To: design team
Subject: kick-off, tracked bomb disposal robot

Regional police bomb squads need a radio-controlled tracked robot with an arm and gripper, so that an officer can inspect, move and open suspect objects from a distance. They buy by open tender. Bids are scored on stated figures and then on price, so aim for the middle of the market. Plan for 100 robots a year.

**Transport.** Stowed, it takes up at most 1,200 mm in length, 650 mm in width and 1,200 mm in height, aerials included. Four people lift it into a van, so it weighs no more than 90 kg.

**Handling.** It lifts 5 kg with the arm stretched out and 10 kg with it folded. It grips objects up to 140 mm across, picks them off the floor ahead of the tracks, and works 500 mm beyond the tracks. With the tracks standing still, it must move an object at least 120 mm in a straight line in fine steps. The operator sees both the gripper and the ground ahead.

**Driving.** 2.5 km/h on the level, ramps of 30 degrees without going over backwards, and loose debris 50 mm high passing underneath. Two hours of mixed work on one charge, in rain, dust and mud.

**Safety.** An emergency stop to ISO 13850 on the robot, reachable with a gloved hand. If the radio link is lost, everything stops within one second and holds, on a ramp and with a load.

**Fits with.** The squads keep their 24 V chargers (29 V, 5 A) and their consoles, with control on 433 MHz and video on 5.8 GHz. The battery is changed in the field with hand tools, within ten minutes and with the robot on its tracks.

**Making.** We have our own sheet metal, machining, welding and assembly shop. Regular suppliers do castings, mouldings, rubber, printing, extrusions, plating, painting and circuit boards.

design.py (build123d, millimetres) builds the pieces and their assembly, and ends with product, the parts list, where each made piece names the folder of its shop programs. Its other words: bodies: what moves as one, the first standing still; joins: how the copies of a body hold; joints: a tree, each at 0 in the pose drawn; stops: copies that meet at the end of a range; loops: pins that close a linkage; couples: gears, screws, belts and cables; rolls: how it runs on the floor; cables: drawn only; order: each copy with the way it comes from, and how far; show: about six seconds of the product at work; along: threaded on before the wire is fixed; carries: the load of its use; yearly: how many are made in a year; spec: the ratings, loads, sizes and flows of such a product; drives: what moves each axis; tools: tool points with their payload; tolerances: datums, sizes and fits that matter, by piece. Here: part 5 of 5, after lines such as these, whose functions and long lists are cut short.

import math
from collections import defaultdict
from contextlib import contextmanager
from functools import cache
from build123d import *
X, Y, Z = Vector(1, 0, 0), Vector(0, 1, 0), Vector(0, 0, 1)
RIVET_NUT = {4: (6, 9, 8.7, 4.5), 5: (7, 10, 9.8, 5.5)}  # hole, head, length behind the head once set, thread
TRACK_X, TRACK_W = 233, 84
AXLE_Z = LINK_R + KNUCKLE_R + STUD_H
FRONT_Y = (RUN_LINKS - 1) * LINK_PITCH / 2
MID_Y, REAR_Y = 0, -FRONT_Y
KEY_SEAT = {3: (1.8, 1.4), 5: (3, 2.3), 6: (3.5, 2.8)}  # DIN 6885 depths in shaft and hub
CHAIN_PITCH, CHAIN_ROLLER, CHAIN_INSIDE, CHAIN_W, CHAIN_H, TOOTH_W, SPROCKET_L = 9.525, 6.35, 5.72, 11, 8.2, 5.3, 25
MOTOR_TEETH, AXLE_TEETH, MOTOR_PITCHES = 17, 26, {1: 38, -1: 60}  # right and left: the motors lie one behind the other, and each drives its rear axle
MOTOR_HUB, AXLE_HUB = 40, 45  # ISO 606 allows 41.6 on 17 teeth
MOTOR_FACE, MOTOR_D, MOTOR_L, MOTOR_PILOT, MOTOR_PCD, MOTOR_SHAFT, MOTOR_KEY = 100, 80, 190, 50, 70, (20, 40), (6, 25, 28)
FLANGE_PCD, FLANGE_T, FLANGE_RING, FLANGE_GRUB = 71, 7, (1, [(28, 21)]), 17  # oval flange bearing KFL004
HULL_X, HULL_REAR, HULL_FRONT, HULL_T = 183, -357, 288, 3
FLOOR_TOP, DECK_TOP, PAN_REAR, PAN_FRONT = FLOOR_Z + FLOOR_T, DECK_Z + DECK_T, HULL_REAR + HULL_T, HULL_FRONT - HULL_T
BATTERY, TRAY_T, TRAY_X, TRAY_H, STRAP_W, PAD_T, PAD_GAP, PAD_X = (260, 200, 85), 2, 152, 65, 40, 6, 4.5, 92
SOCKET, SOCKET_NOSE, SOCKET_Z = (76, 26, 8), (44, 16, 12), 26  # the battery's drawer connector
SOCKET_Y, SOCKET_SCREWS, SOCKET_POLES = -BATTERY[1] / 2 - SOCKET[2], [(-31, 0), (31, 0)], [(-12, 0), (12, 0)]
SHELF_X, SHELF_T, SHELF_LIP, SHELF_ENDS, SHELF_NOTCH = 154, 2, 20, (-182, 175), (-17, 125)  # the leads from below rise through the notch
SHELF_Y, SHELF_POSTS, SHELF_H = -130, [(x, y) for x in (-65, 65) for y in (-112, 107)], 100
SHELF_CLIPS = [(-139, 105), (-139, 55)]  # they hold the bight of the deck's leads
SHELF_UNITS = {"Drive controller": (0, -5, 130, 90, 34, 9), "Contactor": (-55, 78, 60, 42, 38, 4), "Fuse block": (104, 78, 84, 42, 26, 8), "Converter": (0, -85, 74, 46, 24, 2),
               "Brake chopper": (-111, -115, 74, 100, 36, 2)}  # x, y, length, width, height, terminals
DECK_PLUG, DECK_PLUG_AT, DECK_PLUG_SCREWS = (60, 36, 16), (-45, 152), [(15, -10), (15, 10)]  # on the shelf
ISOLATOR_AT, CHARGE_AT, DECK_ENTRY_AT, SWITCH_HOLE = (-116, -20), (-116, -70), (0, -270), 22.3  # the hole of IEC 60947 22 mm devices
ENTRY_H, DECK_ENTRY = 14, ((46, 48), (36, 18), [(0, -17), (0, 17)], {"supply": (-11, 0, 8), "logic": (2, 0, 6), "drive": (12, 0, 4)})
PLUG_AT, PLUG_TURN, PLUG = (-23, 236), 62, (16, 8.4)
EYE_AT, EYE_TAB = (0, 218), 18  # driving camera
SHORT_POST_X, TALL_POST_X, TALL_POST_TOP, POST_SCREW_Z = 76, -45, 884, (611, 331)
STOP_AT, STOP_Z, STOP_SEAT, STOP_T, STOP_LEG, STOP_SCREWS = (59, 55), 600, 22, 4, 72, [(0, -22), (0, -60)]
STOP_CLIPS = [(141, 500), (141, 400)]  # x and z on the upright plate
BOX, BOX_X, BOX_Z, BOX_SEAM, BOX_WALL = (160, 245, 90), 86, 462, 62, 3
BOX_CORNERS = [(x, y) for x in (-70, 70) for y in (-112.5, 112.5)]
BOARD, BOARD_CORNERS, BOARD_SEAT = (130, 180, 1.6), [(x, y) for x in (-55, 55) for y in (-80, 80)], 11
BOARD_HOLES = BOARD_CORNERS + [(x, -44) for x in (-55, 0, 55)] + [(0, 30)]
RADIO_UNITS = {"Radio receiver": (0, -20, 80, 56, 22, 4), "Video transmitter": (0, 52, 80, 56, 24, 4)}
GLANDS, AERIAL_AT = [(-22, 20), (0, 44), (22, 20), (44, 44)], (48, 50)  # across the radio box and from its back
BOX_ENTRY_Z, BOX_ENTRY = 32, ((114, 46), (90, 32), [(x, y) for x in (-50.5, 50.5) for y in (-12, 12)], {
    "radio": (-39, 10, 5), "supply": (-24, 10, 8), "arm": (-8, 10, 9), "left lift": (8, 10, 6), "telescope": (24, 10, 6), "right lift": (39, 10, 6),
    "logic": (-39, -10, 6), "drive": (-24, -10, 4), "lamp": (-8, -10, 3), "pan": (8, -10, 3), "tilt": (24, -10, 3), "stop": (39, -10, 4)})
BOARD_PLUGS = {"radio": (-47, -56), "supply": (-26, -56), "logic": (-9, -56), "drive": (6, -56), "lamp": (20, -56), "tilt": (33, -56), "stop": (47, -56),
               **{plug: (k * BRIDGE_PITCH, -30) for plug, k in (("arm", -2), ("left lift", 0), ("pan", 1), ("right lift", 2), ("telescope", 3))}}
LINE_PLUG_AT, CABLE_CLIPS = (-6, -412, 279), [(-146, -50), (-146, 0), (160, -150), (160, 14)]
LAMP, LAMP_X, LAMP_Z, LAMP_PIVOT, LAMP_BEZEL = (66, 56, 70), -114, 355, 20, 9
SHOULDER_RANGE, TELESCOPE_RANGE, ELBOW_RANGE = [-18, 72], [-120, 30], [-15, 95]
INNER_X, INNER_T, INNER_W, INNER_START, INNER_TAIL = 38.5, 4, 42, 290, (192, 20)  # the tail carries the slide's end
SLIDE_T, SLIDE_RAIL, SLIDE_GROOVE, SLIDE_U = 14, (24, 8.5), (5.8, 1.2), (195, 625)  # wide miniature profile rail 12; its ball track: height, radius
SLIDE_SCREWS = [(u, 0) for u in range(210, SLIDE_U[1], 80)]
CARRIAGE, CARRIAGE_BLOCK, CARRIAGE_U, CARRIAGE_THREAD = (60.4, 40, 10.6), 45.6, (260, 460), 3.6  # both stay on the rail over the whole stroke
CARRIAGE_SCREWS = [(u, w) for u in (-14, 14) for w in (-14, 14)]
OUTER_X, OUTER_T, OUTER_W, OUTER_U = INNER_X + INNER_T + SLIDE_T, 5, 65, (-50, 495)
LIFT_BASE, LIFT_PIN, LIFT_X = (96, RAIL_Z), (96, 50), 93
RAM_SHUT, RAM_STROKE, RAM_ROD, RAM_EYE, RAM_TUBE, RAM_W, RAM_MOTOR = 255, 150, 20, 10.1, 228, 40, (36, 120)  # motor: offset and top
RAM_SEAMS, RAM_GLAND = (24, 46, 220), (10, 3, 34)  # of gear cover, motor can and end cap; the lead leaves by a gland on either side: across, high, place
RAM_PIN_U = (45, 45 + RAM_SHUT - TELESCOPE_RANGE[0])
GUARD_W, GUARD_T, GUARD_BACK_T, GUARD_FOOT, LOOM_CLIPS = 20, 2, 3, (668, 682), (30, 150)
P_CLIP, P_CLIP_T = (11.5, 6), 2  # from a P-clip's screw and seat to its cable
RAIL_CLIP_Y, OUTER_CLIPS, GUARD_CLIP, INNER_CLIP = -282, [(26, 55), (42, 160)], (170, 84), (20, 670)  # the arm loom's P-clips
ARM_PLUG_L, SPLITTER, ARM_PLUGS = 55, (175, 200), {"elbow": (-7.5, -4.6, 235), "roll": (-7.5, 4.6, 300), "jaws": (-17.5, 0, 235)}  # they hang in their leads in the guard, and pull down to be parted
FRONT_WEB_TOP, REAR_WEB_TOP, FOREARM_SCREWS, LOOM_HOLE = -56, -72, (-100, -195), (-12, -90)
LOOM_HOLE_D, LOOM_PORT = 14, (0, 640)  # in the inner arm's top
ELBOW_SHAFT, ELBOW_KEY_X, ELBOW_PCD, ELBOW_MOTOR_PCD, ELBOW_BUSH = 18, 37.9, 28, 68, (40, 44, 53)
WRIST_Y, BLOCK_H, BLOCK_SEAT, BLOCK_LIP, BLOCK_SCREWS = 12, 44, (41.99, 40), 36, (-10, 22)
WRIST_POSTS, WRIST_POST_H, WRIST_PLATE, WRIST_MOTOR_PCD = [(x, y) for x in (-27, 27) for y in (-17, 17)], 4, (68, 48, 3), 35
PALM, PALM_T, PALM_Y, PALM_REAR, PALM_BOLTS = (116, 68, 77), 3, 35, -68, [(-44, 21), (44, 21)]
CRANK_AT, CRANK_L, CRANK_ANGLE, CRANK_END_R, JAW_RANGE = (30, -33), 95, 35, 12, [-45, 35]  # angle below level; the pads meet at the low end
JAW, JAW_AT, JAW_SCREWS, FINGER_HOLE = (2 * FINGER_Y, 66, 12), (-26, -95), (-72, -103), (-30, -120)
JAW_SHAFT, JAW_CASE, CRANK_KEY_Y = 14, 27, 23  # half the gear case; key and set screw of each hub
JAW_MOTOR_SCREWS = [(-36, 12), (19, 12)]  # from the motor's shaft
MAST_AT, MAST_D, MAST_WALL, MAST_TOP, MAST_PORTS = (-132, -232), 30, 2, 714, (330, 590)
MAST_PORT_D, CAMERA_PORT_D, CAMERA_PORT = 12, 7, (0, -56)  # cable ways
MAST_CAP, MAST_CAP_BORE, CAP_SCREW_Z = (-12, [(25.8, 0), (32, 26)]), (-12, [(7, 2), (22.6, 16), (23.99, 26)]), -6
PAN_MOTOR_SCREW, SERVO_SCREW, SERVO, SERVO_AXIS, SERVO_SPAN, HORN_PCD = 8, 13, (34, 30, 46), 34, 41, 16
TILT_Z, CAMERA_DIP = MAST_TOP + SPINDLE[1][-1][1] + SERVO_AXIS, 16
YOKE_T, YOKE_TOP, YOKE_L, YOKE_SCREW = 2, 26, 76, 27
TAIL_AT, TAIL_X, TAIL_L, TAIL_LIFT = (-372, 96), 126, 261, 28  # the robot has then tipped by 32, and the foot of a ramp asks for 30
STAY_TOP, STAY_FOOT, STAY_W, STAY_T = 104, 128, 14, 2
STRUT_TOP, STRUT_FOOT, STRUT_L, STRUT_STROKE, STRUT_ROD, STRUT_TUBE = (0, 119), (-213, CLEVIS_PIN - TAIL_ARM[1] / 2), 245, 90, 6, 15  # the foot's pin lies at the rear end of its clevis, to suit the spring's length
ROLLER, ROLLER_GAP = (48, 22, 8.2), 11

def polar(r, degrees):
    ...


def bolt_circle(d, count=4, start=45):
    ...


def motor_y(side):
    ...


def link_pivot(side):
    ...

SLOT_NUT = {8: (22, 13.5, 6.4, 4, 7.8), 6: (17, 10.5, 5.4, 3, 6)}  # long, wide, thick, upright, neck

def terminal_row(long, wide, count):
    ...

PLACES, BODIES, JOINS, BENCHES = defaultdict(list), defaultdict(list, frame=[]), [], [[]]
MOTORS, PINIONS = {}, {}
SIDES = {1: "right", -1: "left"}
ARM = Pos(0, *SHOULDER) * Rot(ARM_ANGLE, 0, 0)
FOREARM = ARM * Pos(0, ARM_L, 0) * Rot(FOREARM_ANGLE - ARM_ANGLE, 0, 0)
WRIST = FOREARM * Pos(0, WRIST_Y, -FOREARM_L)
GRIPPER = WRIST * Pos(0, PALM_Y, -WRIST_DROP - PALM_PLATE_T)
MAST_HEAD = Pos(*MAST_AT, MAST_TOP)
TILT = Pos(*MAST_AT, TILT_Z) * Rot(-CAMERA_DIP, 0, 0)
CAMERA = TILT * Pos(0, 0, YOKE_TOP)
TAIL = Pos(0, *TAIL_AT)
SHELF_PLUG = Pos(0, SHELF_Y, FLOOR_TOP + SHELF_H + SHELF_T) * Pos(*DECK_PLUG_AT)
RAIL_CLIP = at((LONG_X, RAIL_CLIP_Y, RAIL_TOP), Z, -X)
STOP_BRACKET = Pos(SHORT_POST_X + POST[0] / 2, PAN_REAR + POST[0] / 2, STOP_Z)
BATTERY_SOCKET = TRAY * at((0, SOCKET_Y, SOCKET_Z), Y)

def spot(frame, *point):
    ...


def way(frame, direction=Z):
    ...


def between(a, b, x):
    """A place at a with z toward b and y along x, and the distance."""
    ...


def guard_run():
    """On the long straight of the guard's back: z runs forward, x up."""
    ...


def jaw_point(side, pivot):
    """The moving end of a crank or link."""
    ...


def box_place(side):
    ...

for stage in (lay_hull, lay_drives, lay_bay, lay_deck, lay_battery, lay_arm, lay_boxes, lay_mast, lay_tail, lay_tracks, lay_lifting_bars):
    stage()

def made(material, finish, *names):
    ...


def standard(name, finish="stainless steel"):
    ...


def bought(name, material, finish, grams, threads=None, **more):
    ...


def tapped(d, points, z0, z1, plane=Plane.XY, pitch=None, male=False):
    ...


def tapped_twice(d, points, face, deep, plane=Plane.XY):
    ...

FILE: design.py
def module(name, size, finish, grams):
    return bought(name, "aluminium and plastic", finish, grams, tapped(4, [(s * (size[2] / 2 - 8), 0) for s in SIDES], 0, 8))


def rivet_nut(d, grams):
    behind, thread = RIVET_NUT[d][2:]
    return bought(f"blind rivet nut M{d}, flat head, sheet 0.5-3, steel", "zinc steel", "zinc steel", grams, tapped(d, MIDDLE, thread - behind, -behind), set=True)


def sprocket(teeth, hub, grams):
    return bought(f"sprocket 06B-1, {teeth} teeth, bore 20, keyway 6", "steel C45", "steel", grams, tapped(6, [(0, SPROCKET_L / 2)], hub / 2, 10 + KEY_SEAT[6][1], Plane.YZ))


MIDDLE = [(0, 0)]
WHEEL = "pneumatic wheel 10 x 3, 250 x 76, on a split steel rim with four holes, 120 kg"
DRIVE_MOTOR = "planetary gear motor 80 mm, 24 V, 300 W, 32:1, 94 rpm, 26 N m, shaft 20 for a radial load of 2 kN, with encoder and power-off brake"
FLANGE_BEARING = "light oval flange bearing KFL004, self-aligning, bore 20"
ACTUATOR = "electric linear actuator 24 V, 1500 N, 8 mm/s, stroke 150, with end switches and potentiometer"
# The elbow's clutch slips when the jaws are driven against something with 200 N, and they can then give way by 120.
# The potentiometer reports the slip, and the controller stops the tracks: within 80 from full speed
ELBOW_MOTOR = "two-stage worm gear motor, size 40, 24 V 35 W, 1 rpm, 65 N m, through shaft 18 mm, with a built-in slip clutch set to 85 N m and a potentiometer on the output"
ROLL_MOTOR = "planetary gear motor 42 mm, 24 V 15 W, 8 rpm, 8 N m, with power-off brake and multi-turn absolute encoder on one signal wire"
JAW_MOTOR = "two-stage worm gear motor, size 30, 24 V 22 W, 2.4 rpm, 20 N m and for a moment 37 N m, through shaft 14 mm, with a potentiometer on the output"
PAN_MOTOR = "planetary gear motor 25 mm, 24 V 2 W, 3.3 rpm, 1.2 N m, with multi-turn absolute encoder on one signal wire, and socket"
TILT_SERVO = "bus servo 12 V, 4 N m at stall, with two horns"
SLIDE = "profile rail, wide miniature 12, stainless, 430 long, tapped from below, with two long carriages of 8.2 kN static"  # the stretched arm with 5 kg puts 0.25 kN on a carriage
WORK_LAMP = "LED work lamp 24 V 12 W, IP67"
GAS_SPRING = "gas spring with eyes 6/15, oil-damped, stroke 90, length 245, 200 N"  # 80 to 110 N at the rollers, a third of what lifts the rear wheels: the tail folds, and props the robot at its stop
VIDEO_AERIAL = "mushroom aerial 5.8 GHz with bulkhead plug"
BOX_LID = "enclosure lid 245 x 160 with foamed-in gasket"
BOX_THREADS = tapped(4, BOX_CORNERS, 0, 10) + tapped(4, BOX_CORNERS, BOX_SEAM, BOX_SEAM - 10) + tapped(3, BOARD_HOLES, BOARD_SEAT, BOARD_SEAT - 8)
GLAND_THREADS = tapped(16, GLANDS, BOX[1] / 2 - 2, BOX[1] / 2 - 2 - BOX_WALL, Plane.XZ, 1.5)
pieces = {
    **made("mild steel S235", "black paint", "Tail channel", "Tail arm", "Tail stay", "Tail crossbar", "Lamp bracket", "Stop bracket"),
    **made("mild steel S235", "yellow zinc steel", "Strut clevis"),
    **made("structural steel S355", "zinc steel", "Fork plate"),
    **made("aluminium 5052-H32", "aluminium", "Floor", "Right motor bracket", "Left motor bracket", "Battery tray", "Battery strap", "Power shelf", "Radio plate", "Palm", "Bearing retainer", "Wrist motor plate"),
    **made("aluminium 5052-H32", "black paint", "Right side pan", "Left side pan", "Rear panel", "Front panel", "Deck", "Fuse hatch", "Upright plate", "Outer arm web", "Inner top web", "Inner bottom web", "Forearm front web", "Forearm rear web", "Guard side", "Guard back", "Tilt yoke", "Shaft keeper"),
    **made("aluminium 6061-T6", "black paint", "Cheek", "Outer arm plate", "Inner arm plate", "Forearm plate", "Lifting bar plate"),
    **made("aluminium 6061-T6", "aluminium", "Mast doubler", "Axle housing", "Drive hub", "Idler hub", "Pivot tube", "Wrist block", "Jaw link", "Finger", "Jaw", "Crank bridge", "Heat bar", "Idler spacer", "Jack block", "Palm plate", "Wrist sleeve"),
    **made("aluminium 6061-T6", "black anodised", "Mast", "Mast foot", "Mast cap", "Pan spindle", "Lifting bar"),
    **made("aluminium 7075-T6", "aluminium", "Idler axle", "Middle axle", "Elbow hub", "Wrist shaft", "Crank hub", "Driving crank", "Driven crank"),
    **made("aluminium 6063-T6", "black anodised", "Cross rail", "Long rail", "Short post", "Tall post"),
    **made("steel C45", "zinc steel", "Axle", "Axle sleeve", "Shoulder shaft", "Crank post", "Roller axle"),
    **made("alloy steel 42CrMo4", "zinc steel", "Track guide", "Cross rod", "Rear ram pin", "Front ram pin"),
    **made("stainless steel 304", "stainless steel", "Track pin"),
    **made("PA6-GF30", "black plastic", "Track link"),
    **made("PA12", "white paint", "Camera body", "Camera hood"),
    **made("acetal (POM)", "black plastic", "Guard shoe"),
    **made("acrylic", "clear", "Camera pane"),
    **made("rubber NR", "black rubber", "Jaw pad", "Track pad"),
    **made("silicone", "grey rubber", "Gap pad"),
    **made("foam", "black foam", "Battery pad", "Hatch seal", "Panel gasket", "Deck gasket", "Corner seal", "Fork seal"),
    **made("FR4", "green plastic", "Control board"),
    "Tyre": bought(WHEEL, "rubber", "black rubber", 950),
    "Rim": bought(WHEEL, "steel", "gold", 480),
    "Drive motor": bought(DRIVE_MOTOR, "steel and aluminium", "dark grey paint", 3400, tapped(6, bolt_circle(MOTOR_PCD), 0, -14)),
    "Drive motor shaft": bought(DRIVE_MOTOR, "steel", "steel", 235),
    "Motor sprocket": sprocket(MOTOR_TEETH, MOTOR_HUB, 205),
    "Axle sprocket": sprocket(AXLE_TEETH, AXLE_HUB, 370),
    "Flange bearing": bought(FLANGE_BEARING, "zinc alloy and steel", "zinc", 115),
    "Flange bearing ring": bought(FLANGE_BEARING, "steel", "steel", 45, tapped(5, [(0, FLANGE_GRUB)], 14, 10, Plane.YZ)),
    "Right motor chain": bought(f"roller chain 06B-1, simplex, {MOTOR_PITCHES[1]} pitches", "steel", "grey steel", 148),
    "Left motor chain": bought(f"roller chain 06B-1, simplex, {MOTOR_PITCHES[-1]} pitches", "steel", "grey steel", 234),
    "Actuator housing": bought(ACTUATOR, "aluminium and zinc", "aluminium", 780),
    "Actuator rod": bought(ACTUATOR, "stainless steel", "chrome", 320),
    "Slide rail": bought(SLIDE, "stainless steel", "steel", 640, tapped(4, SLIDE_SCREWS, 0, 7)),
    "Slide carriage": bought(SLIDE, "stainless steel", "steel", 103, tapped(3, CARRIAGE_SCREWS, SLIDE_T, SLIDE_T - CARRIAGE_THREAD)),
    "Elbow motor": bought(ELBOW_MOTOR, "aluminium and steel", "aluminium", 2130, tapped_twice(6, bolt_circle(ELBOW_MOTOR_PCD), INNER_X, 12)),
    "Elbow motor shaft": bought(ELBOW_MOTOR, "steel", "steel", 330),
    "Roll motor": bought(ROLL_MOTOR, "steel", "steel", 680, tapped(4, bolt_circle(WRIST_MOTOR_PCD), 0, -7)),
    "Roll motor shaft": bought(ROLL_MOTOR, "steel", "steel", 36),
    "Jaw motor": bought(JAW_MOTOR, "aluminium and steel", "aluminium", 800, tapped_twice(4, JAW_MOTOR_SCREWS, PALM[1] / 2 - PALM_T, 9)),
    "Jaw motor shaft": bought(JAW_MOTOR, "steel", "steel", 72),
    "Pan motor": bought(PAN_MOTOR, "steel", "steel", 140, tapped(3, bolt_circle(2 * PAN_MOTOR_SCREW, 2, 90), 0, -7)),
    "Pan motor shaft": bought(PAN_MOTOR, "steel", "steel", 10),
    "Tilt servo": bought(TILT_SERVO, "aluminium and plastic", "black plastic", 85, tapped(3, bolt_circle(2 * SERVO_SCREW, 2, 0), -SERVO_AXIS, 7 - SERVO_AXIS)),
    "Tilt servo horns": bought(TILT_SERVO, "aluminium", "black anodised", 11, tapped_twice(3, bolt_circle(HORN_PCD, 2, 0), SERVO_SPAN / 2, 3.3, Plane.YZ)),
    "Camera module": bought("zoom camera module 12 V 4 W, with serial control", "aluminium and glass", "black plastic", 250, tapped(4, bolt_circle(2 * YOKE_SCREW, 2, 90), 0, 8)),
    "Driving camera": bought("miniature camera 12 V 1 W, 22 mm, in its bracket", "aluminium and glass", "black plastic", 22),
    "Lamp body": bought(WORK_LAMP, "aluminium", "black paint", 260, tapped_twice(5, [(6, -LAMP_PIVOT)], LAMP[0] / 2, 10, Plane.YZ)),
    "Lamp lens": bought(WORK_LAMP, "PC", "white plastic", 10),
    "Control box": bought("enclosure 245 x 160 x 90, IP65, with inserts and two windows", "ABS", "black plastic", 370, BOX_THREADS),
    "Radio box": bought("enclosure 245 x 160 x 90, IP65, with inserts, gland and aerial holes", "ABS", "black plastic", 380, BOX_THREADS + GLAND_THREADS),
    "Box lid": bought(BOX_LID, "ABS", "black plastic", 210),
    "Lid gasket": bought(BOX_LID, "foam", "black foam", 1),
    "Battery": bought("lithium battery pack LiFePO4 24 V 30 Ah, with protection board, thermistor, handle and sunk contacts", "ABS and cells", "#28508c plastic", 6000),
    "Battery socket": bought("blind-mate drawer connector, 2 poles, 75 A, floating", "PA6", "black plastic", 45, tapped(4, SOCKET_SCREWS, 0, SOCKET[2])),
    "Deck plug": bought("latching connector, 2 poles of 75 A and 2 of 15 A", "PA6", "grey plastic", 70, tapped(4, DECK_PLUG_SCREWS, 0, 8)),
    "Drive controller": module("dual motor controller 24 V, 2 x 30 A, with enable input, separately fed brake outputs and encoder inputs", SHELF_UNITS["Drive controller"], "black anodised", 380),
    "Contactor": module("contactor 24 V 100 A", SHELF_UNITS["Contactor"], "grey plastic", 190),
    "Fuse block": module("fuse block 32 V with 60 A, 20 A, 7.5 A and 5 A fuses and a minus bar", SHELF_UNITS["Fuse block"], "black plastic", 90),
    "Converter": module("dc converter 24 V to 12 V, 5 A", SHELF_UNITS["Converter"], "aluminium", 120),
    "Brake chopper": module("brake chopper for 24 V drives, on at 31 V, 40 A, with its 0.8 ohm braking resistor", SHELF_UNITS["Brake chopper"], "aluminium", 340),
    "Radio receiver": module("radio modem 12 V 1 W, 433 MHz", RADIO_UNITS["Radio receiver"], "black plastic", 90),
    "Video transmitter": module("video transmitter 12 V 5 W, 5.8 GHz, with two switched inputs", RADIO_UNITS["Video transmitter"], "aluminium", 120),
    "Stop button": bought("emergency stop switch M22, IP67 in front and behind, latching, one NC contact 24 V 3 A, with potted lead", "PA6", "red plastic", 45, tapped(22, MIDDLE, 0, -14, pitch=1.5, male=True)),
    "Isolator": bought("battery isolator switch 48 V 100 A, 22 mm", "PA6", "black plastic", 70, tapped(22, MIDDLE, 0, -14, pitch=1.5, male=True)),
    "Charge socket": bought("circular connector GX16, 2 poles, with cap", "zinc alloy", "nickel", 18, tapped(16, MIDDLE, 0, -12, pitch=1, male=True)),
    "Power socket": bought("panel connector XT60E with its plug, 30 A", "PA6", "yellow plastic", 7),
    "Line plug": bought("line connector, 6 poles, latching", "PA6", "white plastic", 6),
    "Arm plug": bought("line connector M8, 8 poles of 1.5 A, keyed, IP67", "TPU", "black plastic", 9),
    "Loom splitter": bought("moulded cable junction, one to three", "TPU", "black plastic", 10),
    "Whip aerial": bought("whip aerial 433 MHz with M6 stud", "steel", "black paint", 35, tapped(6, MIDDLE, 0, -12, male=True)),
    "Aerial stem": bought(VIDEO_AERIAL, "copper", "copper", 12, tapped(6, MIDDLE, 0, -11, male=True)),
    "Aerial cap": bought(VIDEO_AERIAL, "ABS", "light grey plastic", 6),
    "Gas spring tube": bought(GAS_SPRING, "steel", "black paint", 65),
    "Gas spring sleeve": bought(GAS_SPRING, "aluminium", "aluminium", 6),
    "Gas spring rod": bought(GAS_SPRING, "steel", "blackened steel", 36),
    "Roller": bought("polyurethane wheel 48 x 22, plain bore 8, 40 kg", "polyurethane", "#e0402e plastic", 42),
    "Shoulder bush": bought("flanged sintered bush 16 x 22 x 16, flange 28 x 3", "sintered bronze", "bronze", 24),
    "Elbow bush": bought("flanged composite bush 40 x 44 x 16, flange 53", "steel, bronze and PTFE", "bronze", 42),
    "Axle seal": bought("radial lip seal 25 x 40 x 7 with dust lip, NBR", "rubber NBR", "black rubber", 9),
    "Bore circlip 47": bought("bore circlip DIN 472 47 x 1.75, groove 49.5 x 1.85", "spring steel", "blackened steel", 7, flexible=True),
    "Shaft circlip 20": bought("shaft circlip DIN 471 20 x 1.2, groove 19 x 1.3", "spring steel", "blackened steel", 1.4, flexible=True),
    "Slot nut 8": bought("T-slot nut for profile, slot 8, M6, steel", "mild steel", "zinc steel", 13, tapped(6, MIDDLE, 1.2, -SLOT_NUT[8][2])),
    "Slot nut 6": bought("T-slot nut for profile, slot 6, M6, steel", "mild steel", "zinc steel", 6, tapped(6, MIDDLE, 1.2, -SLOT_NUT[6][2])),
    "Corner bracket": bought("die-cast corner bracket 35 x 35 x 28 for slotted profile", "aluminium", "aluminium", 24),
    "Sealing ring 4": bought("sealing ring DIN 7603 4 x 8 x 1", "aluminium", "aluminium", 0.1),
    "Sealing ring 6": bought("sealing ring DIN 7603 6 x 10 x 1", "PA6", "black plastic", 0.1),
    "Elbow shim": bought("shim ring DIN 988 40 x 50 x 1.5", "stainless steel", "stainless steel", 8),
    "Fork ring": bought("hardened supporting ring DIN 988 20 x 28 x 2", "spring steel", "zinc steel", 4.7),
    "Thrust washer": bought("ptfe shim 6 x 12 x 0.3", "PTFE", "white plastic", 0.1),
    "Loom clip": bought("self-adhesive cable saddle 19 x 19, for 10 mm", "PA6", "black plastic", 1),
    "Camera grommet": bought("grommet, hole 7, bore 3, panel 3", "rubber EPDM", "black rubber", 0.5),
    "Shelf standoff": bought("hexagon standoff M5 x 100", "aluminium", "aluminium", 22, tapped(5, MIDDLE, 0, 12) + tapped(5, MIDDLE, SHELF_H, SHELF_H - 12)),
    "Tray standoff": bought("hexagon standoff M5 x 65", "aluminium", "aluminium", 14, tapped(5, MIDDLE, 0, 12) + tapped(5, MIDDLE, TRAY_H, TRAY_H - 12)),
    "Wrist spacer": bought("aluminium spacer 4.3 x 8 x 4", "aluminium", "aluminium", 0.4),
    "Long spacer": bought("spacer sleeve 10.2 x 14 x 46.5", "PA6", "black plastic", 4),
    "Short spacer": bought("spacer sleeve 10.2 x 14 x 28.5", "PA6", "black plastic", 2.5),
    "Roller spacer": bought("nylon washer 8.2 x 14 x 3", "PA6", "white plastic", 0.4),
    "Collar": bought("shaft collar DIN 705 A14", "steel", "zinc steel", 30, tapped(6, [(0, 6)], 12.5, 7, Plane.YZ)),
    "Shoulder screw": bought("precision shoulder screw 6 x 5, M5", "steel", "blackened steel", 4.6, tapped(5, MIDDLE, 0, -9.5, male=True)),
    "Cable bush": bought("push-in cable bush, hole 12, bore 10", "PA6", "black plastic", 0.3),
    "Arm grommet": bought("open grommet, hole 14, bore 10, panel 2", "rubber EPDM", "black rubber", 1),
    "Cable clip": bought("self-adhesive cable saddle 20 x 20", "PA6", "black plastic", 0.8),
    "P clip M4": bought("nylon P-clip for 9 mm, band 12, M4", "PA6", "black plastic", 0.9),
    "P clip M6": bought("nylon P-clip for 9 mm, band 12, M6", "PA6", "black plastic", 0.9),
    "Box cable entry": bought("split cable entry frame with gasket and 12 slit grommets, IP65", "PA6", "black plastic", 75),
    "Deck cable entry": bought("split cable entry frame with gasket and 3 slit grommets, IP65", "PA6", "black plastic", 32),
    "Gland M16": standard("GLAND M16", "black plastic"),
    "Breather": bought("breather vent M12 x 1.5 with membrane", "PA6", "white plastic", 4, tapped(12, MIDDLE, 0, -8, pitch=1.5, male=True)),
    "Tapping screw": standard("TAPPING 2.9x9.5"),
    "Axle washer": bought("hardened washer 13 x 28 x 5", "alloy steel 42CrMo4", "zinc steel", 19),
    "Large washer M6": bought("large washer ISO 7093 M6", "stainless steel", "stainless steel", 2.8),
    "Washer M6": standard("ISO7089 M6"),
    "Panel nut M12": bought("panel nut M12 x 1.5", "PA6", "black plastic", 1, tapped(12, MIDDLE, 0, 4, pitch=1.5)),
    "Panel nut M16": bought("panel nut M16 x 1", "PA6", "black plastic", 4, tapped(16, MIDDLE, 0, 4, pitch=1)),
    "Panel nut M22": bought("panel nut M22 x 1.5", "PA6", "black plastic", 3, tapped(22, MIDDLE, 0, 4, pitch=1.5)),
    "Bearing 6204 inner ring": standard("BEARING 6204", "steel"),
    "Bearing 6204 outer ring": standard("BEARING 6204", "steel"),
    "Bearing 6004 inner ring": standard("BEARING 6004", "steel"),
    "Bearing 6004 outer ring": standard("BEARING 6004", "steel"),
    "Bearing 6802 inner ring": standard("BEARING 6802", "steel"),
    "Bearing 6802 outer ring": standard("BEARING 6802", "steel"),
    "Key 6x28": bought("round-ended key 6 x 6 x 28 to DIN 6885", "steel C45", "steel", 7.6),
    "Key 6x36": bought("round-ended key 6 x 6 x 36 to DIN 6885", "steel C45", "steel", 9.8),
    "Key 6x20": bought("square-ended key 6 x 6 x 20 to DIN 6885", "steel C45", "steel", 5.7),
    "Key 5x14": bought("square-ended key 5 x 5 x 14 to DIN 6885", "steel C45", "steel", 2.7),
    "Key 3x16": bought("round-ended key 3 x 3 x 16 to DIN 6885", "steel C45", "steel", 1.1),
    "Dowel 4x10": standard("ISO2338 4x10"),
    "Dowel 6x14": standard("ISO2338 6x14", "black zinc steel"),
    "Dowel 8x32": standard("ISO2338 8x32"),
    "Clevis pin 6x15": bought("clevis pin with groove 6 x 15", "stainless steel", "stainless steel", 5.2),
    "Clevis pin 6x20": bought("clevis pin with groove 6 x 20", "stainless steel", "stainless steel", 6.3),
    "Clevis pin 6x25": bought("clevis pin with groove 6 x 25", "stainless steel", "stainless steel", 7.4),
    "E clip 3.2": standard("DIN6799 3.2"),
    "E clip 5": standard("DIN6799 5"),
    "E clip 7": standard("DIN6799 7"),
    "E clip 8": standard("DIN6799 8"),
    "Clinch nut M4": standard("CLINCH M4"),
    "Clinch nut M5": standard("CLINCH M5"),
    "Clinch nut M6": standard("CLINCH M6"),
    "Rivet nut M4": rivet_nut(4, 1.4),
    "Rivet nut M5": rivet_nut(5, 2),
    "Rivet 4x11.2": bought("large-head semi-tubular rivet, 4 mm, head 10, as set through 11.2", "stainless steel", "stainless steel", 2, set=True),
    "Rivet 4x12.7": bought("large-head semi-tubular rivet, 4 mm, head 10, as set through 12.7", "stainless steel", "stainless steel", 2.2, set=True),
    "Nut M5": standard("ISO4032 M5"),
    "Nut M6": standard("ISO4032 M6"),
    "Lock nut M4": standard("ISO10511 M4"),
    "Lock nut M5": standard("ISO10511 M5"),
    "Lock nut M6": standard("ISO10511 M6"),
    "Lock nut M12": standard("ISO10511 M12"),
    "Button screw M3x5": standard("ISO7380 M3x5"),
    "Button screw M3x6": standard("ISO7380 M3x6"),
    "Button screw M3x8": standard("ISO7380 M3x8"),
    "Button screw M3x10": standard("ISO7380 M3x10", "black zinc steel"),
    "Button screw M3x20": standard("ISO7380 M3x20"),
    "Button screw M4x6": standard("ISO7380 M4x6"),
    "Button screw M4x8": standard("ISO7380 M4x8"),
    "Button screw M4x10": standard("ISO7380 M4x10"),
    "Button screw M4x12": standard("ISO7380 M4x12"),
    "Button screw M4x16": standard("ISO7380 M4x16"),
    "Button screw M4x30": standard("ISO7380 M4x30"),
    "Button screw M5x8": standard("ISO7380 M5x8"),
    "Button screw M5x10": standard("ISO7380 M5x10"),
    "Button screw M5x12": standard("ISO7380 M5x12"),
    "Button screw M5x14": standard("ISO7380 M5x14"),
    "Button screw M5x16": standard("ISO7380 M5x16"),
    "Button screw M6x12": standard("ISO7380 M6x12"),
    "Button screw M6x14": standard("ISO7380 M6x14"),
    "Button screw M6x16": standard("ISO7380 M6x16"),
    "Button screw M6x20": standard("ISO7380 M6x20"),
    "Button screw M6x30": standard("ISO7380 M6x30"),
    "Button screw M8x20": standard("ISO7380 M8x20"),
    "Cap screw M3x8": standard("ISO4762 M3x8", "black zinc steel"),
    "Cap screw M4x20": standard("ISO4762 M4x20"),
    "Cap screw M4x25": standard("ISO4762 M4x25", "black zinc steel"),
    "Cap screw M6x16": standard("ISO4762 M6x16", "zinc steel"),
    "Hexagon bolt M6x16": standard("ISO4017 M6x16", "zinc steel"),
    "Countersunk screw M3x10": standard("ISO10642 M3x10"),
    "Set screw M4x5": standard("ISO4026 M4x5"),
    "Set screw M5x5": standard("ISO4026 M5x5"),
    "Set screw M6x5": standard("ISO4026 M6x5"),
    "Set screw M6x6": standard("ISO4026 M6x6"),
    "Set screw M6x10": standard("ISO4026 M6x10"),
    "Set screw M8x40": standard("ISO4026 M8x40"),
}


# ---------------------------------------------------------------- motion

def joint(name, kind, base, body, point, axis, span=None, **more):
    return {"name": name, "type": kind, "on": base, "moves": body, "at": list(point), "axis": list(axis), **({"range": list(span)} if span else {}), **more}


def grip_spot(point):
    return spot(GRIPPER, point[0], 0, point[1])


LIFT_LINE = spot(ARM, 0, *LIFT_PIN) - Vector(0, *LIFT_BASE)
STRUT_LINE = Vector(0, *STRUT_FOOT) - Vector(0, *STRUT_TOP)
JAW_AXIS = way(GRIPPER, -Y)

# Interlocks. Every axis has an absolute sensor; the controller first moves the axis that is in the way, and then the one that was asked for.
#   camera and arm    the shoulder goes above 40 only with the pan between -5 and 10, and the pan leaves that span only below 40
#   camera and post   between pan 5 and 75 the camera looks 8 up at most; beyond pan -105 it looks 8 up at least
#   gripper and hull  elbow + 0.55 x shoulder + 0.15 x telescope stays at 0 or more: 6 clear of hull, lamp and driving camera at any roll and opening
joints = [
    joint("shoulder", "hinge", "frame", "upper arm", ARM.position, X, SHOULDER_RANGE, after={"camera pan": 0, "elbow": 10}),
    joint("telescope", "slide", "upper arm", "inner arm", spot(ARM, 0, RAM_PIN_U[1], 0), way(ARM, Y), TELESCOPE_RANGE, after={"elbow": 20}),
    joint("elbow", "hinge", "inner arm", "forearm", FOREARM.position, X, ELBOW_RANGE, after={"shoulder": 30}),
    joint("wrist roll", "hinge", "forearm", "palm", WRIST.position, way(WRIST), [-180, 180]),
    joint("jaws", "hinge", "palm", "right cranks", grip_spot(CRANK_AT), JAW_AXIS, JAW_RANGE),
    joint("left cranks", "hinge", "palm", "left cranks", grip_spot((-CRANK_AT[0], CRANK_AT[1])), JAW_AXIS),
    joint("camera pan", "hinge", "frame", "pan head", MAST_HEAD.position, Z, [-170, 170], after={"camera tilt": CAMERA_DIP + 8, "shoulder": 0}),
    joint("camera tilt", "hinge", "pan head", "camera", TILT.position, X, [CAMERA_DIP - 45, CAMERA_DIP + 45], after={"camera pan": 0}),
    joint("tail", "hinge", "frame", "tail", TAIL.position, -X, [0, TAIL_LIFT]),
    joint("gas spring", "hinge", "frame", "gas spring", spot(TAIL, 0, *STRUT_TOP), X),
    joint("gas spring rod", "slide", "gas spring", "gas spring rod", spot(TAIL, 0, *STRUT_FOOT), STRUT_LINE.normalized()),
]
loops = [{"between": ["gas spring rod", "tail"], "at": spot(TAIL, 0, *STRUT_FOOT), "axis": X}]
couples = [{"follows": "left cranks", "drive": "jaws", "ratio": -1, "between": ["Driven crank-1", "Driving crank-1"]}]
drives, wheels = [], []
for k, (s, name) in enumerate(SIDES.items()):
    crank_end = grip_spot(jaw_point(s, (s * CRANK_AT[0], CRANK_AT[1])))
    for n, (body, y) in enumerate(((f"{name} rear axle", REAR_Y), (f"{name} middle wheel", MID_Y), (f"{name} idler", FRONT_Y))):
        hinge = f"{name} track" if y == REAR_Y else body
        joints.append(joint(hinge, "hinge", "frame", body, (s * TRACK_X, y, AXLE_Z), -X))
        wheels.append([hinge, f"Tyre-{3 * k + n + 1}"])
    joints += [
        joint(f"{name} motor", "hinge", "frame", f"{name} motor", (s * MOTOR_FACE, motor_y(s), AXLE_Z), -X),
        joint(f"{name} actuator", "hinge", "frame", f"{name} actuator", (s * LIFT_X, *LIFT_BASE), X),
        joint(f"{name} actuator rod", "slide", f"{name} actuator", f"{name} actuator rod", spot(ARM, s * LIFT_X, *LIFT_PIN), LIFT_LINE.normalized()),
        joint(f"{name} jaw", "hinge", f"{name} cranks", f"{name} jaw", crank_end, JAW_AXIS),
        joint(f"{name} jaw links", "hinge", "palm", f"{name} jaw links", grip_spot(link_pivot(s)), JAW_AXIS),
        joint(f"{name} stays", "hinge", "frame", f"{name} stays", spot(TAIL, s * TAIL_X, 0, STAY_TOP), X),
        *[joint(f"{name} {which} roller", "hinge", "tail", f"{name} {which} roller", spot(TAIL, s * (TAIL_X + x), -TAIL_L, 0), X) for which, x in (("outer", ROLLER[1]), ("inner", -ROLLER[1]))],
    ]
    loops += [
        {"between": [f"{name} actuator rod", "upper arm"], "at": spot(ARM, s * LIFT_X, *LIFT_PIN), "axis": X},
        {"between": [f"{name} jaw links", f"{name} jaw"], "at": grip_spot(jaw_point(s, link_pivot(s))), "axis": JAW_AXIS},
        {"between": ["tail", f"{name} stays"], "at": spot(TAIL, s * TAIL_X, -STAY_FOOT, 0), "axis": X, "type": "slot", "along": Y},
    ]
    couples.append({"follows": f"{name} motor", "drive": f"{name} track", "between": [PINIONS[s], f"Axle sprocket-{k + 1}"], "belt": f"{name.title()} motor chain-1"})
    drives.append({"joint": f"{name} track", "by": MOTORS[s], "rated": 38, "peak": 76, "speed": 360, "brake": True})
# The peaks of the arm's gear motors are what the board's current limits let through: elbow 1.94 A (1.5 rated), roll 0.99 (0.6), jaws 1.67 (0.9), pan 0.17 (0.1).
drives += [
    {"joint": "shoulder", "by": ["Actuator housing-2", "Actuator rod-2"], "rated": 175, "peak": 175, "speed": 5, "brake": True},  # both lift actuators, on their shortest lever (290 with the arm level); one is named
    {"joint": "telescope", "by": ["Actuator housing-1", "Actuator rod-1"], "rated": 1500, "peak": 1500, "speed": 8, "brake": True},
    {"joint": "elbow", "by": ["Elbow motor-1", "Elbow motor shaft-1"], "rated": 65, "peak": 85, "speed": 6, "brake": True},
    {"joint": "wrist roll", "by": ["Roll motor-1", "Roll motor shaft-1"], "rated": 8, "peak": 13, "speed": 48, "brake": True},
    {"joint": "jaws", "by": ["Jaw motor-1", "Jaw motor shaft-1"], "rated": 20, "peak": 37, "speed": 14, "brake": True},
    {"joint": "camera pan", "by": ["Pan motor-1", "Pan motor shaft-1"], "rated": 1.2, "peak": 2, "speed": 20},
    {"joint": "camera tilt", "by": ["Tilt servo-1", "Tilt servo horns-1"], "rated": 1.5, "peak": 4, "speed": 15},
]


# ---------------------------------------------------------------- wiring

RUN_Z, LOOP_Z, ARCH_Z, BEHIND_Y, ON_DECK = 247, 280, 312, -303, DECK_TOP + 4.5
LEFT_CLIP_X, CLIP_X = CABLE_CLIPS[0][0], CABLE_CLIPS[-1][0]
STOP_LEAD = (STOP_CLIPS[0][0], PAN_REAR + 4.5)
RAIL_LOOM = spot(RAIL_CLIP, P_CLIP[0], 0, P_CLIP[1])
WEB_LOOM, LOOP_LOOM = [(x + P_CLIP[0], OUTER_W + P_CLIP[1]) for x, _ in OUTER_CLIPS]
GUARD_LOOM, HEAD_LOOM = (-GUARD_W / 2 - GUARD_T - P_CLIP[1], GUARD_CLIP[1] - P_CLIP[0]), (INNER_CLIP[0] + P_CLIP[0], INNER_W + P_CLIP[1])


def cable(d, colour, *legs):
    """Each leg is a body and the corners that the cable rounds on it; from leg to leg it hangs free."""
    through = []
    for body, *corners in legs:
        p = [Vector(*c) for c in corners]
        ways = [(b - a).normalized() for a, b in zip(p, p[1:])]
        bends = [0] + [math.tan(math.radians(a.get_angle(b)) / 2) for a, b in zip(ways, ways[1:])] + [0]
        room = [(b - a).length / max(m + n, 1e-6) for a, b, m, n in zip(p, p[1:], bends, bends[1:])]
        stations = [(p[0], ways[0])]
        for k in range(1, len(p) - 1):
            lead = bends[k] * min(room[k - 1], room[k], max(4 * d, 2 * d / max(bends[k], 0.1) ** 2))
            stations += [(p[k] - ways[k - 1] * lead, ways[k - 1]), (p[k] + ways[k] * lead, ways[k])]
        stations.append((p[-1], ways[-1]))
        through += [[body, list(q), list(w)] for k, (q, w) in enumerate(stations) if k == 0 or (q - stations[k - 1][0]).length > 0.5]
    return {"d": d, "finish": f"{colour} plastic", "through": through}


def points(frame, *corners):
    return [spot(frame, *c) for c in corners]


def shelf_lead(name, k):
    """From a terminal on the power shelf up to where the leads run under the deck."""
    x, y, long, wide, high, count = SHELF_UNITS[name]
    a, b = terminal_row(long, wide, count)[k]
    return [(x + a, SHELF_Y + y + b, z) for z in (FLOOR_TOP + SHELF_H + SHELF_T + high / 2 + 4, RUN_Z)]


def battery_lead(k, x, y):
    """From the battery's socket back to y, across to x, and up."""
    pole = spot(BATTERY_SOCKET, *SOCKET_POLES[k], -10)
    return [pole, (pole.X, y, pole.Z), (x, y, pole.Z), (x, y, RUN_Z)]


def plug_lead(side, y, out):
    """From the deck plug's end toward the shelf (side 1) or the deck."""
    return points(SHELF_PLUG, *[(side * (DECK_PLUG[0] / 2 + x), y, DECK_PLUG[2] / 2) for x in (0, out)])


def motor_lead(side, back, y):
    """From a track motor's shoulder, so far back from its face, over the axles to y and up."""
    x, (out, up) = side * (MOTOR_FACE - back), polar(0.475 * MOTOR_D, 40)
    return [(x, motor_y(side) - side * out, AXLE_Z + up), (x, y, AXLE_Z + up), (x, y, RUN_Z)]


def deck_cable(d, colour, pole, lane, turn, end):
    """From a pole of the deck plug back through the shelf's clips, round a bight and up to the deck. The bight lets the deck lift 150 before the plug is parted."""
    (x, z), (back_x, back_y), plug = (SHELF_CLIPS[0][0] + lane[0], SHELF_PLUG.position.Z + lane[1]), turn, plug_lead(-1, pole, 0)[0]
    return cable(d, colour, ("frame", plug, (x, plug.Y, z), (x, back_y, z), (back_x, back_y, z), (*end[:2], z), end))


def radio_lead(name, k):
    x, y, long, wide, high, count = RADIO_UNITS[name]
    a, b = terminal_row(long, wide, count)[k]
    return points(box_place(-1), (x + a, y + b, BOARD_SEAT + high / 2 + 6), (x + a, y + b, BOX_SEAM))


def gland_lead(k, x=0):
    """Through a gland of the radio box, a little off its middle, to where the lead turns below it."""
    return points(box_place(-1), *[(GLANDS[k][0] + x, y, GLANDS[k][1]) for y in (-98, LOOP_Z - BOX_Z)])


def board_cable(plug, colour, corners, *legs, low=LOOP_Z):
    """From its plug on the board out through the box's cable entry, down to low, and on."""
    x, deep, d = BOX_ENTRY[3][plug]
    inside = [(*BOARD_PLUGS[plug], z) for z in (BOARD_SEAT + BOARD[2], 46)] + [(x, y, BOX_ENTRY_Z + deep) for y in (-100, low - BOX_Z)]
    return cable(d, colour, ("frame", *points(box_place(1), *inside), *corners), *legs)


def arch_lead(x, y=-385):
    """Up again, and forward over the rear rail."""
    return [(x, y, LOOP_Z), (x, y, ARCH_Z), (x, BEHIND_Y, ARCH_Z)]


def slant_lead(x, y):
    """The same on a slant, for thick leads."""
    return [(x, y, LOOP_Z), (x, HULL_REAR - 9, ARCH_Z)]


def bay_cable(plug, z, end, *middle):
    """From the board down through the deck's cable entry to z, and on to the power shelf."""
    x, y = DECK_ENTRY[3][plug][0], DECK_ENTRY_AT[1]
    return board_cable(plug, "black", [*slant_lead(x, -399), (x, y, ARCH_Z), (x, y, z), *middle, *end[::-1]])


def arm_lead(axis, to):
    """From an axis's plug forward under the guard's back."""
    x, y, z = ARM_PLUGS[axis]
    return points(guard_run(), (x, y, z + ARM_PLUG_L), (x, y, to))


def mast_lead(x, top):
    return [(MAST_AT[0] + x, BEHIND_Y, MAST_PORTS[0]), (MAST_AT[0] + x, MAST_AT[1], MAST_PORTS[0]), (MAST_AT[0] + x, MAST_AT[1], top)]


def head_lead(x):
    """Out of the mast, with a hanging loop for pan and tilt."""
    return mast_lead(x, MAST_PORTS[1]) + [(MAST_AT[0] + x, MAST_AT[1] - y, MAST_PORTS[1] + z) for y, z in ((28, 0), (28, -45), (50, -45), (50, 0), (34, 50))]


def lift_lead(side):
    place, _ = between(Vector(side * LIFT_X, *LIFT_BASE), spot(ARM, side * LIFT_X, *LIFT_PIN), X)
    return f"{SIDES[side]} actuator", *points(place, *[(-RAM_MOTOR[0], side * (RAM_W / 2 + RAM_GLAND[1] + out), RAM_GLAND[2]) for out in (10, 0)])


def hull_cable(d, colour, start, end, *middle):
    return cable(d, colour, ("frame", *start, *middle, *end[::-1]))


def along_arm(line, *places, off=0):
    """Points on the line (x, w) through a P-clip of the arm."""
    return points(ARM, *[(line[0] + off, u, line[1]) for u in places])


# Rails
#   24 V, 60 A   battery, its socket, 60 A fuse, deck plug, isolator, contactor (10 mm2); minus returns by the fuse block's bar
#   24 V, 50 A   contactor to the drive controller: two channels, limited to 25 A, for the track motors (4 mm2); brake and encoder have a lead of their own
#   31 V, 39 A   drive controller's supply terminals to the brake chopper (4 mm2): with the contactor open it takes 1.2 kW, and both motors give back 1 kW at most
#   24 V, 20 A   contactor, 20 A fuse, 2 x 2.5 mm2, XT60, control board: seven DRV8874 bridges and lamp, 14.6 A with all at their limits; a 30 V suppressor guards them
#   24 V, 5 A    isolator, 5 A fuse: converter, and by the logic lead (4 x 0.5 mm2) the stop circuit, the three brakes and the board's 5 V, 1 A supply for controller and sensors
#   12 V, 5 A    converter, XT60 plug, radio box: modem, video transmitter, both cameras, and by the white link and the board's relay the tilt servo
#   29 V, 5 A    charge socket, deck plug, 7.5 A fuse, battery side of the isolator
# Stop: the button's contact and a transistor on the board lie in series with the coils of the contactor and of the board's relay. Either drops both, the board on
#   the console's stop or within 0.5 s of losing the link. The contactor cuts the 24 V drives. One pole of the relay cuts the tilt servo, the other the drive
#   controller's enable and the supply of all brakes, which generating motors therefore can't hold off; screws and worms hold the other axes.
#   The controller reads the button, and starts again only on the console's command.
# Board plugs; each fits its own socket only, but for the two lifts, which may change places
#   right lift, left lift, telescope   3 A and a potentiometer each, 5 x 0.34 mm2; both lifts stop on a fault of either, or if they differ by 1 mm
#   arm    14 x 0.34 mm2, parted in the guard into three plugs: elbow and jaws (motor on doubled poles, potentiometer), roll (motor, brake, absolute encoder)
#   pan (0.17 A, absolute encoder); tilt (bus, 2 A fuse); lamp (0.5 A, 1 A fuse); radio (serial, and the zoom line, which goes on in the camera's lead)
#   logic (supply, contactor coil); stop (the button's contact); drive (serial; enable and track brakes, 2 A fuse)
cables = [
    hull_cable(6.5, "red", battery_lead(1, 62, 39), shelf_lead("Fuse block", 7)),
    hull_cable(6.5, "red", shelf_lead("Fuse block", 6), plug_lead(1, 13, 40), (45, -15, RUN_Z)),
    deck_cable(6.5, "red", 13, (-3.4, 4.5), (-86, -160), (ISOLATOR_AT[0] + 5, ISOLATOR_AT[1], DECK_TOP - 34)),
    deck_cable(6.5, "red", -13, (3.4, 4.5), (-93, -153), (ISOLATOR_AT[0] - 5, ISOLATOR_AT[1], DECK_TOP - 34)),
    hull_cable(6.5, "red", shelf_lead("Contactor", 1), plug_lead(1, -13, 28), (0, -40, RUN_Z)),
    hull_cable(6.5, "red", shelf_lead("Contactor", 2), shelf_lead("Drive controller", 3)),
    hull_cable(6.5, "black", battery_lead(0, 48, 31), shelf_lead("Fuse block", 1)),
    hull_cable(6.5, "black", shelf_lead("Fuse block", 2), shelf_lead("Drive controller", 5)),
    hull_cable(8, "black", shelf_lead("Contactor", 3), shelf_lead("Fuse block", 0)),  # 2 x 2.5 mm2: both branch feeds
    hull_cable(5, "red", shelf_lead("Brake chopper", 0), shelf_lead("Drive controller", 3), (-100, -200, 240), (-40, -194, 240)),
    hull_cable(5, "black", shelf_lead("Brake chopper", 1), shelf_lead("Drive controller", 5), (-60, -225, 240), (-10, -205, 240)),
    hull_cable(4, "black", shelf_lead("Contactor", 0), shelf_lead("Fuse block", 4), (10, -84, RUN_Z)),  # the coil's pair, which goes on in the logic lead
    hull_cable(5, "black", shelf_lead("Fuse block", 5), plug_lead(1, 0, 34), (38, -22, RUN_Z)),  # the charger's lead is a pair
    deck_cable(5, "black", 0, (0, 9.2), (-103, -143), (*CHARGE_AT, DECK_TOP - 20)),
    *[hull_cable(5, colour, motor_lead(s, back, y), shelf_lead("Drive controller", 4 - s * k))
      for s, y in ((1, -322), (-1, 8)) for colour, back, k in (("red", 132, 2), ("black", 140, 3), ("grey", 148, 4))],  # plus, minus, brake and encoder
    hull_cable(5, "black", shelf_lead("Fuse block", 4), shelf_lead("Converter", 1)),  # two cores
    hull_cable(5, "red", shelf_lead("Converter", 0), [(PLUG_AT[0], HULL_REAR + y, PLUG_AT[1]) for y in (16, 50)]),  # two cores
    bay_cable("supply", 230, shelf_lead("Fuse block", 3), (76, DECK_ENTRY_AT[1], 230), (76, -170, RUN_Z)),
    bay_cable("logic", 239, shelf_lead("Fuse block", 4), (66, DECK_ENTRY_AT[1], 239), (66, -200, RUN_Z)),
    bay_cable("drive", RUN_Z, shelf_lead("Drive controller", 4)),
    hull_cable(6, "red", radio_lead("Radio receiver", 1) + gland_lead(1)[:1], [(PLUG_AT[0], HULL_REAR - y, PLUG_AT[1]) for y in (16, 44)], (-86, -401, 303), (-113, -401, 272), (-108, -401, 222), (-55, -401, 214)),  # 12 V pair
    hull_cable(5, "white", radio_lead("Radio receiver", 2) + gland_lead(2)[:1], points(Pos(*LINE_PLUG_AT), (-11, 0, 6), (-38, 0, 6)), (-64, -377, 304)),
    board_cable("radio", "white", points(Pos(*LINE_PLUG_AT), (26, 0, 6), (11, 0, 6)), low=306),
    hull_cable(3, "black", radio_lead("Radio receiver", 0), radio_lead("Video transmitter", 0)),  # 12 V pair, camera select and zoom line
    hull_cable(2, "black", radio_lead("Video transmitter", 3), points(box_place(-1), (AERIAL_AT[0], 110.5, AERIAL_AT[1]), (AERIAL_AT[0], 80, AERIAL_AT[1]))),  # coax
    hull_cable(4, "black", radio_lead("Radio receiver", 3) + gland_lead(3)[:1], [(TALL_POST_X + x, -339, TALL_POST_TOP + 2) for x in (15, 28)],
               (-42, -401, 300), (0, -390, 300), (0, -390, 620), (-5, -385, 680), (-18, -365, 755)),  # coax to the whip
    board_cable("right lift", "black", [(143, -364, 315), (143, -330, 315), (CLIP_X, -295, 315), (CLIP_X, -260, ON_DECK), (CLIP_X, 26, ON_DECK)], lift_lead(1), low=256),
    board_cable("stop", "black", [(STOP_LEAD[0], y, 326) for y in (-362, STOP_LEAD[1] + 16)] + [(*STOP_LEAD, 385), (*STOP_LEAD, 522)] + points(STOP_BRACKET, (*STOP_AT, -78), (*STOP_AT, -46)), low=312),
    board_cable("telescope", "black", [(133, -368, 319), (133, -320, 319), (95, BEHIND_Y, 350), (12, BEHIND_Y, 340), (12, BEHIND_Y + 12, 366)],
                ("upper arm", *points(ARM, (12, -4, 24), (12, 27, 24), (12, 27, -RAM_MOTOR[0]), (12, RAM_PIN_U[0] + 14, -RAM_MOTOR[0]))), low=264),
    board_cable("left lift", "black", [*slant_lead(-78, -399), (-78, BEHIND_Y, ARCH_Z), (-78, -250, ON_DECK), (-78, -150, ON_DECK), (LEFT_CLIP_X + 2, -90, ON_DECK), (LEFT_CLIP_X + 2, 20, ON_DECK)], lift_lead(-1)),
    # The arm's loom passes close behind the shoulder, beside the guard; a loop that rolls on the outer arm's top, on a radius of four diameters, takes up the telescope's stroke
    board_cable("arm", "black", [*slant_lead(20, -399), (20, -320, ARCH_Z), RAIL_LOOM - Y * 14, RAIL_LOOM + Y * 39, RAIL_LOOM + Y * 39 + Z * 36],
                ("upper arm", *along_arm(WEB_LOOM, 30, 85), *along_arm(LOOP_LOOM, 130, 170)),
                ("inner arm", *along_arm(LOOP_LOOM, 225, 268), *along_arm(GUARD_LOOM, 268, 128), *points(guard_run(), (-8, 0, -58), (-8, 0, SPLITTER[0])))),
    *[cable(5, "black", ("inner arm", *points(guard_run(), (x, y, SPLITTER[1]), (x, y, z)))) for x, y, z in ARM_PLUGS.values()],
    cable(5, "black", ("inner arm", *arm_lead("elbow", 410), *points(ARM, (*LOOM_PORT, 88), (*LOOM_PORT, 36)))),
    *[cable(d, "black", ("inner arm", *arm_lead(axis, 368), *points(ARM, (off + 2, 585, 85), (HEAD_LOOM[0] + off, 622, 75)), *along_arm(HEAD_LOOM, 648, 680, off=off))) for axis, d, off in (("roll", 5, 2), ("jaws", 4, -2.5))],
    cable(7, "black", ("inner arm", *along_arm(HEAD_LOOM, 680, 708, off=2), *points(ARM, (87, 702, 68), (70, 672, 0))),
          ("forearm", *points(FOREARM, (64, 40, -66), (50, 72, -80), (LOOM_HOLE[0], 72, LOOM_HOLE[1]), (LOOM_HOLE[0], WRIST_Y + 14, LOOM_HOLE[1])))),  # the roll's lead in its wrap
    cable(8, "black", ("inner arm", *along_arm(HEAD_LOOM, 680, 714, off=-2.5), *points(ARM, (86, 692, 70), (76, 662, -15), (70, 631, -47))),
          ("forearm", *points(FOREARM, (72, -160, -160), (75, -175, -198), (82, -155, -238)))),  # the jaws' lead in its wrap
    cable(12, "red", ("forearm", *points(FOREARM, (82, -155, -238), (84, -150, -248))),
          ("palm", *points(GRIPPER, (70, 0, CRANK_AT[1] + 14), (CRANK_AT[0] + JAW_CASE, 0, CRANK_AT[1] + 14)))),  # its coiled end draws out from 200 to 600 for the roll; it is smooth here
    board_cable("lamp", "black", [*arch_lead(-86), (-86, -250, ON_DECK), (-86, -150, ON_DECK), (LEFT_CLIP_X - 3, -90, ON_DECK), (LEFT_CLIP_X - 3, 180, ON_DECK), (LAMP_X, 205, 337), (LAMP_X, 237, 337)]),
    board_cable("pan", "black", [*arch_lead(-91), *mast_lead(0, MAST_TOP + MAST_CAP[0] - 72)]),
    board_cable("tilt", "black", [*arch_lead(-96), *head_lead(3.2)], ("pan head", *points(MAST_HEAD, (6, -30, 42), (6, -SERVO[1] / 2, 42)))),
    cable(3, "black", ("frame", *radio_lead("Video transmitter", 1), *gland_lead(0, -2), (-138, -377, LOOP_Z), (-138, -377, 317), (-138, -330, 317), *head_lead(-3.2)),
          ("camera", *points(CAMERA, (*CAMERA_PORT, -25), (*CAMERA_PORT, 25), (0, -38, 25)))),  # video, 12 V and zoom line
    cable(2, "light grey", ("frame", *radio_lead("Video transmitter", 2), *gland_lead(0, 2), *arch_lead(-21, -370), (-21, -200, ON_DECK), (-21, 200, ON_DECK), (-15, 228, ARCH_Z), (-8, 308, ARCH_Z), (EYE_AT[0], HULL_FRONT + 12, EYE_AT[1] + 11))),  # driving camera
]

product = {
    "name": "Tracked bomb disposal robot",
    "yearly": 100,
    "pieces": pieces,
    "bodies": BODIES,
    "joins": JOINS,
    "joints": joints,
    "loops": loops,
    "couples": couples,
    # The telescope stops at its actuator's end switches, just short of these faces
    "stops": [{"joint": "telescope", "at": end, "between": ["Actuator rod-1", "Actuator housing-1"]} for end in TELESCOPE_RANGE]
    + [{"joint": "tail", "at": end, "between": ["Tail arm-1", "Clevis pin 6x20-1"]} for end in (0, TAIL_LIFT)],
    "rolls": {"along": [0, 1, 0], "wheels": wheels},
    "drives": drives,
    "tools": [{"on": "Palm-1", "at": grip_spot((0, jaw_point(1, CRANK_AT)[1] + JAW_AT[1])), "payload_kg": 5}],
    "carries": [{"on": ["Jaw-1", "Jaw-2"], "newtons": 100}],
    # Each hub is screwed to its crank or plate in the drill jig, and both dowel holes are reamed through the two; they are numbered, and stay a pair
    "tolerances": {"together": [["Crank hub", "Driving crank"], ["Elbow hub", "Forearm plate"]]},
    "cables": cables,
    "order": BENCHES[0],
    "show": [
        {"move": {"roll": 300, "camera pan": -20, "shoulder": 10}, "seconds": 1.5},
        {"move": {"elbow": 45, "telescope": 30, "jaws": 30, "shoulder": -14, "camera tilt": -12}, "seconds": 1.5},
        {"move": {"jaws": -35}, "seconds": 0.8},
        {"move": {"shoulder": 45, "telescope": -100, "elbow": 70, "wrist roll": 90, "camera tilt": 45, "camera pan": 0}, "seconds": 1.7},
        {"move": {"roll": 0}, "seconds": 1.2},
    ],
    "spec": {"grams": 71500, "volts": 24, "size": [None, 564, None]},
}
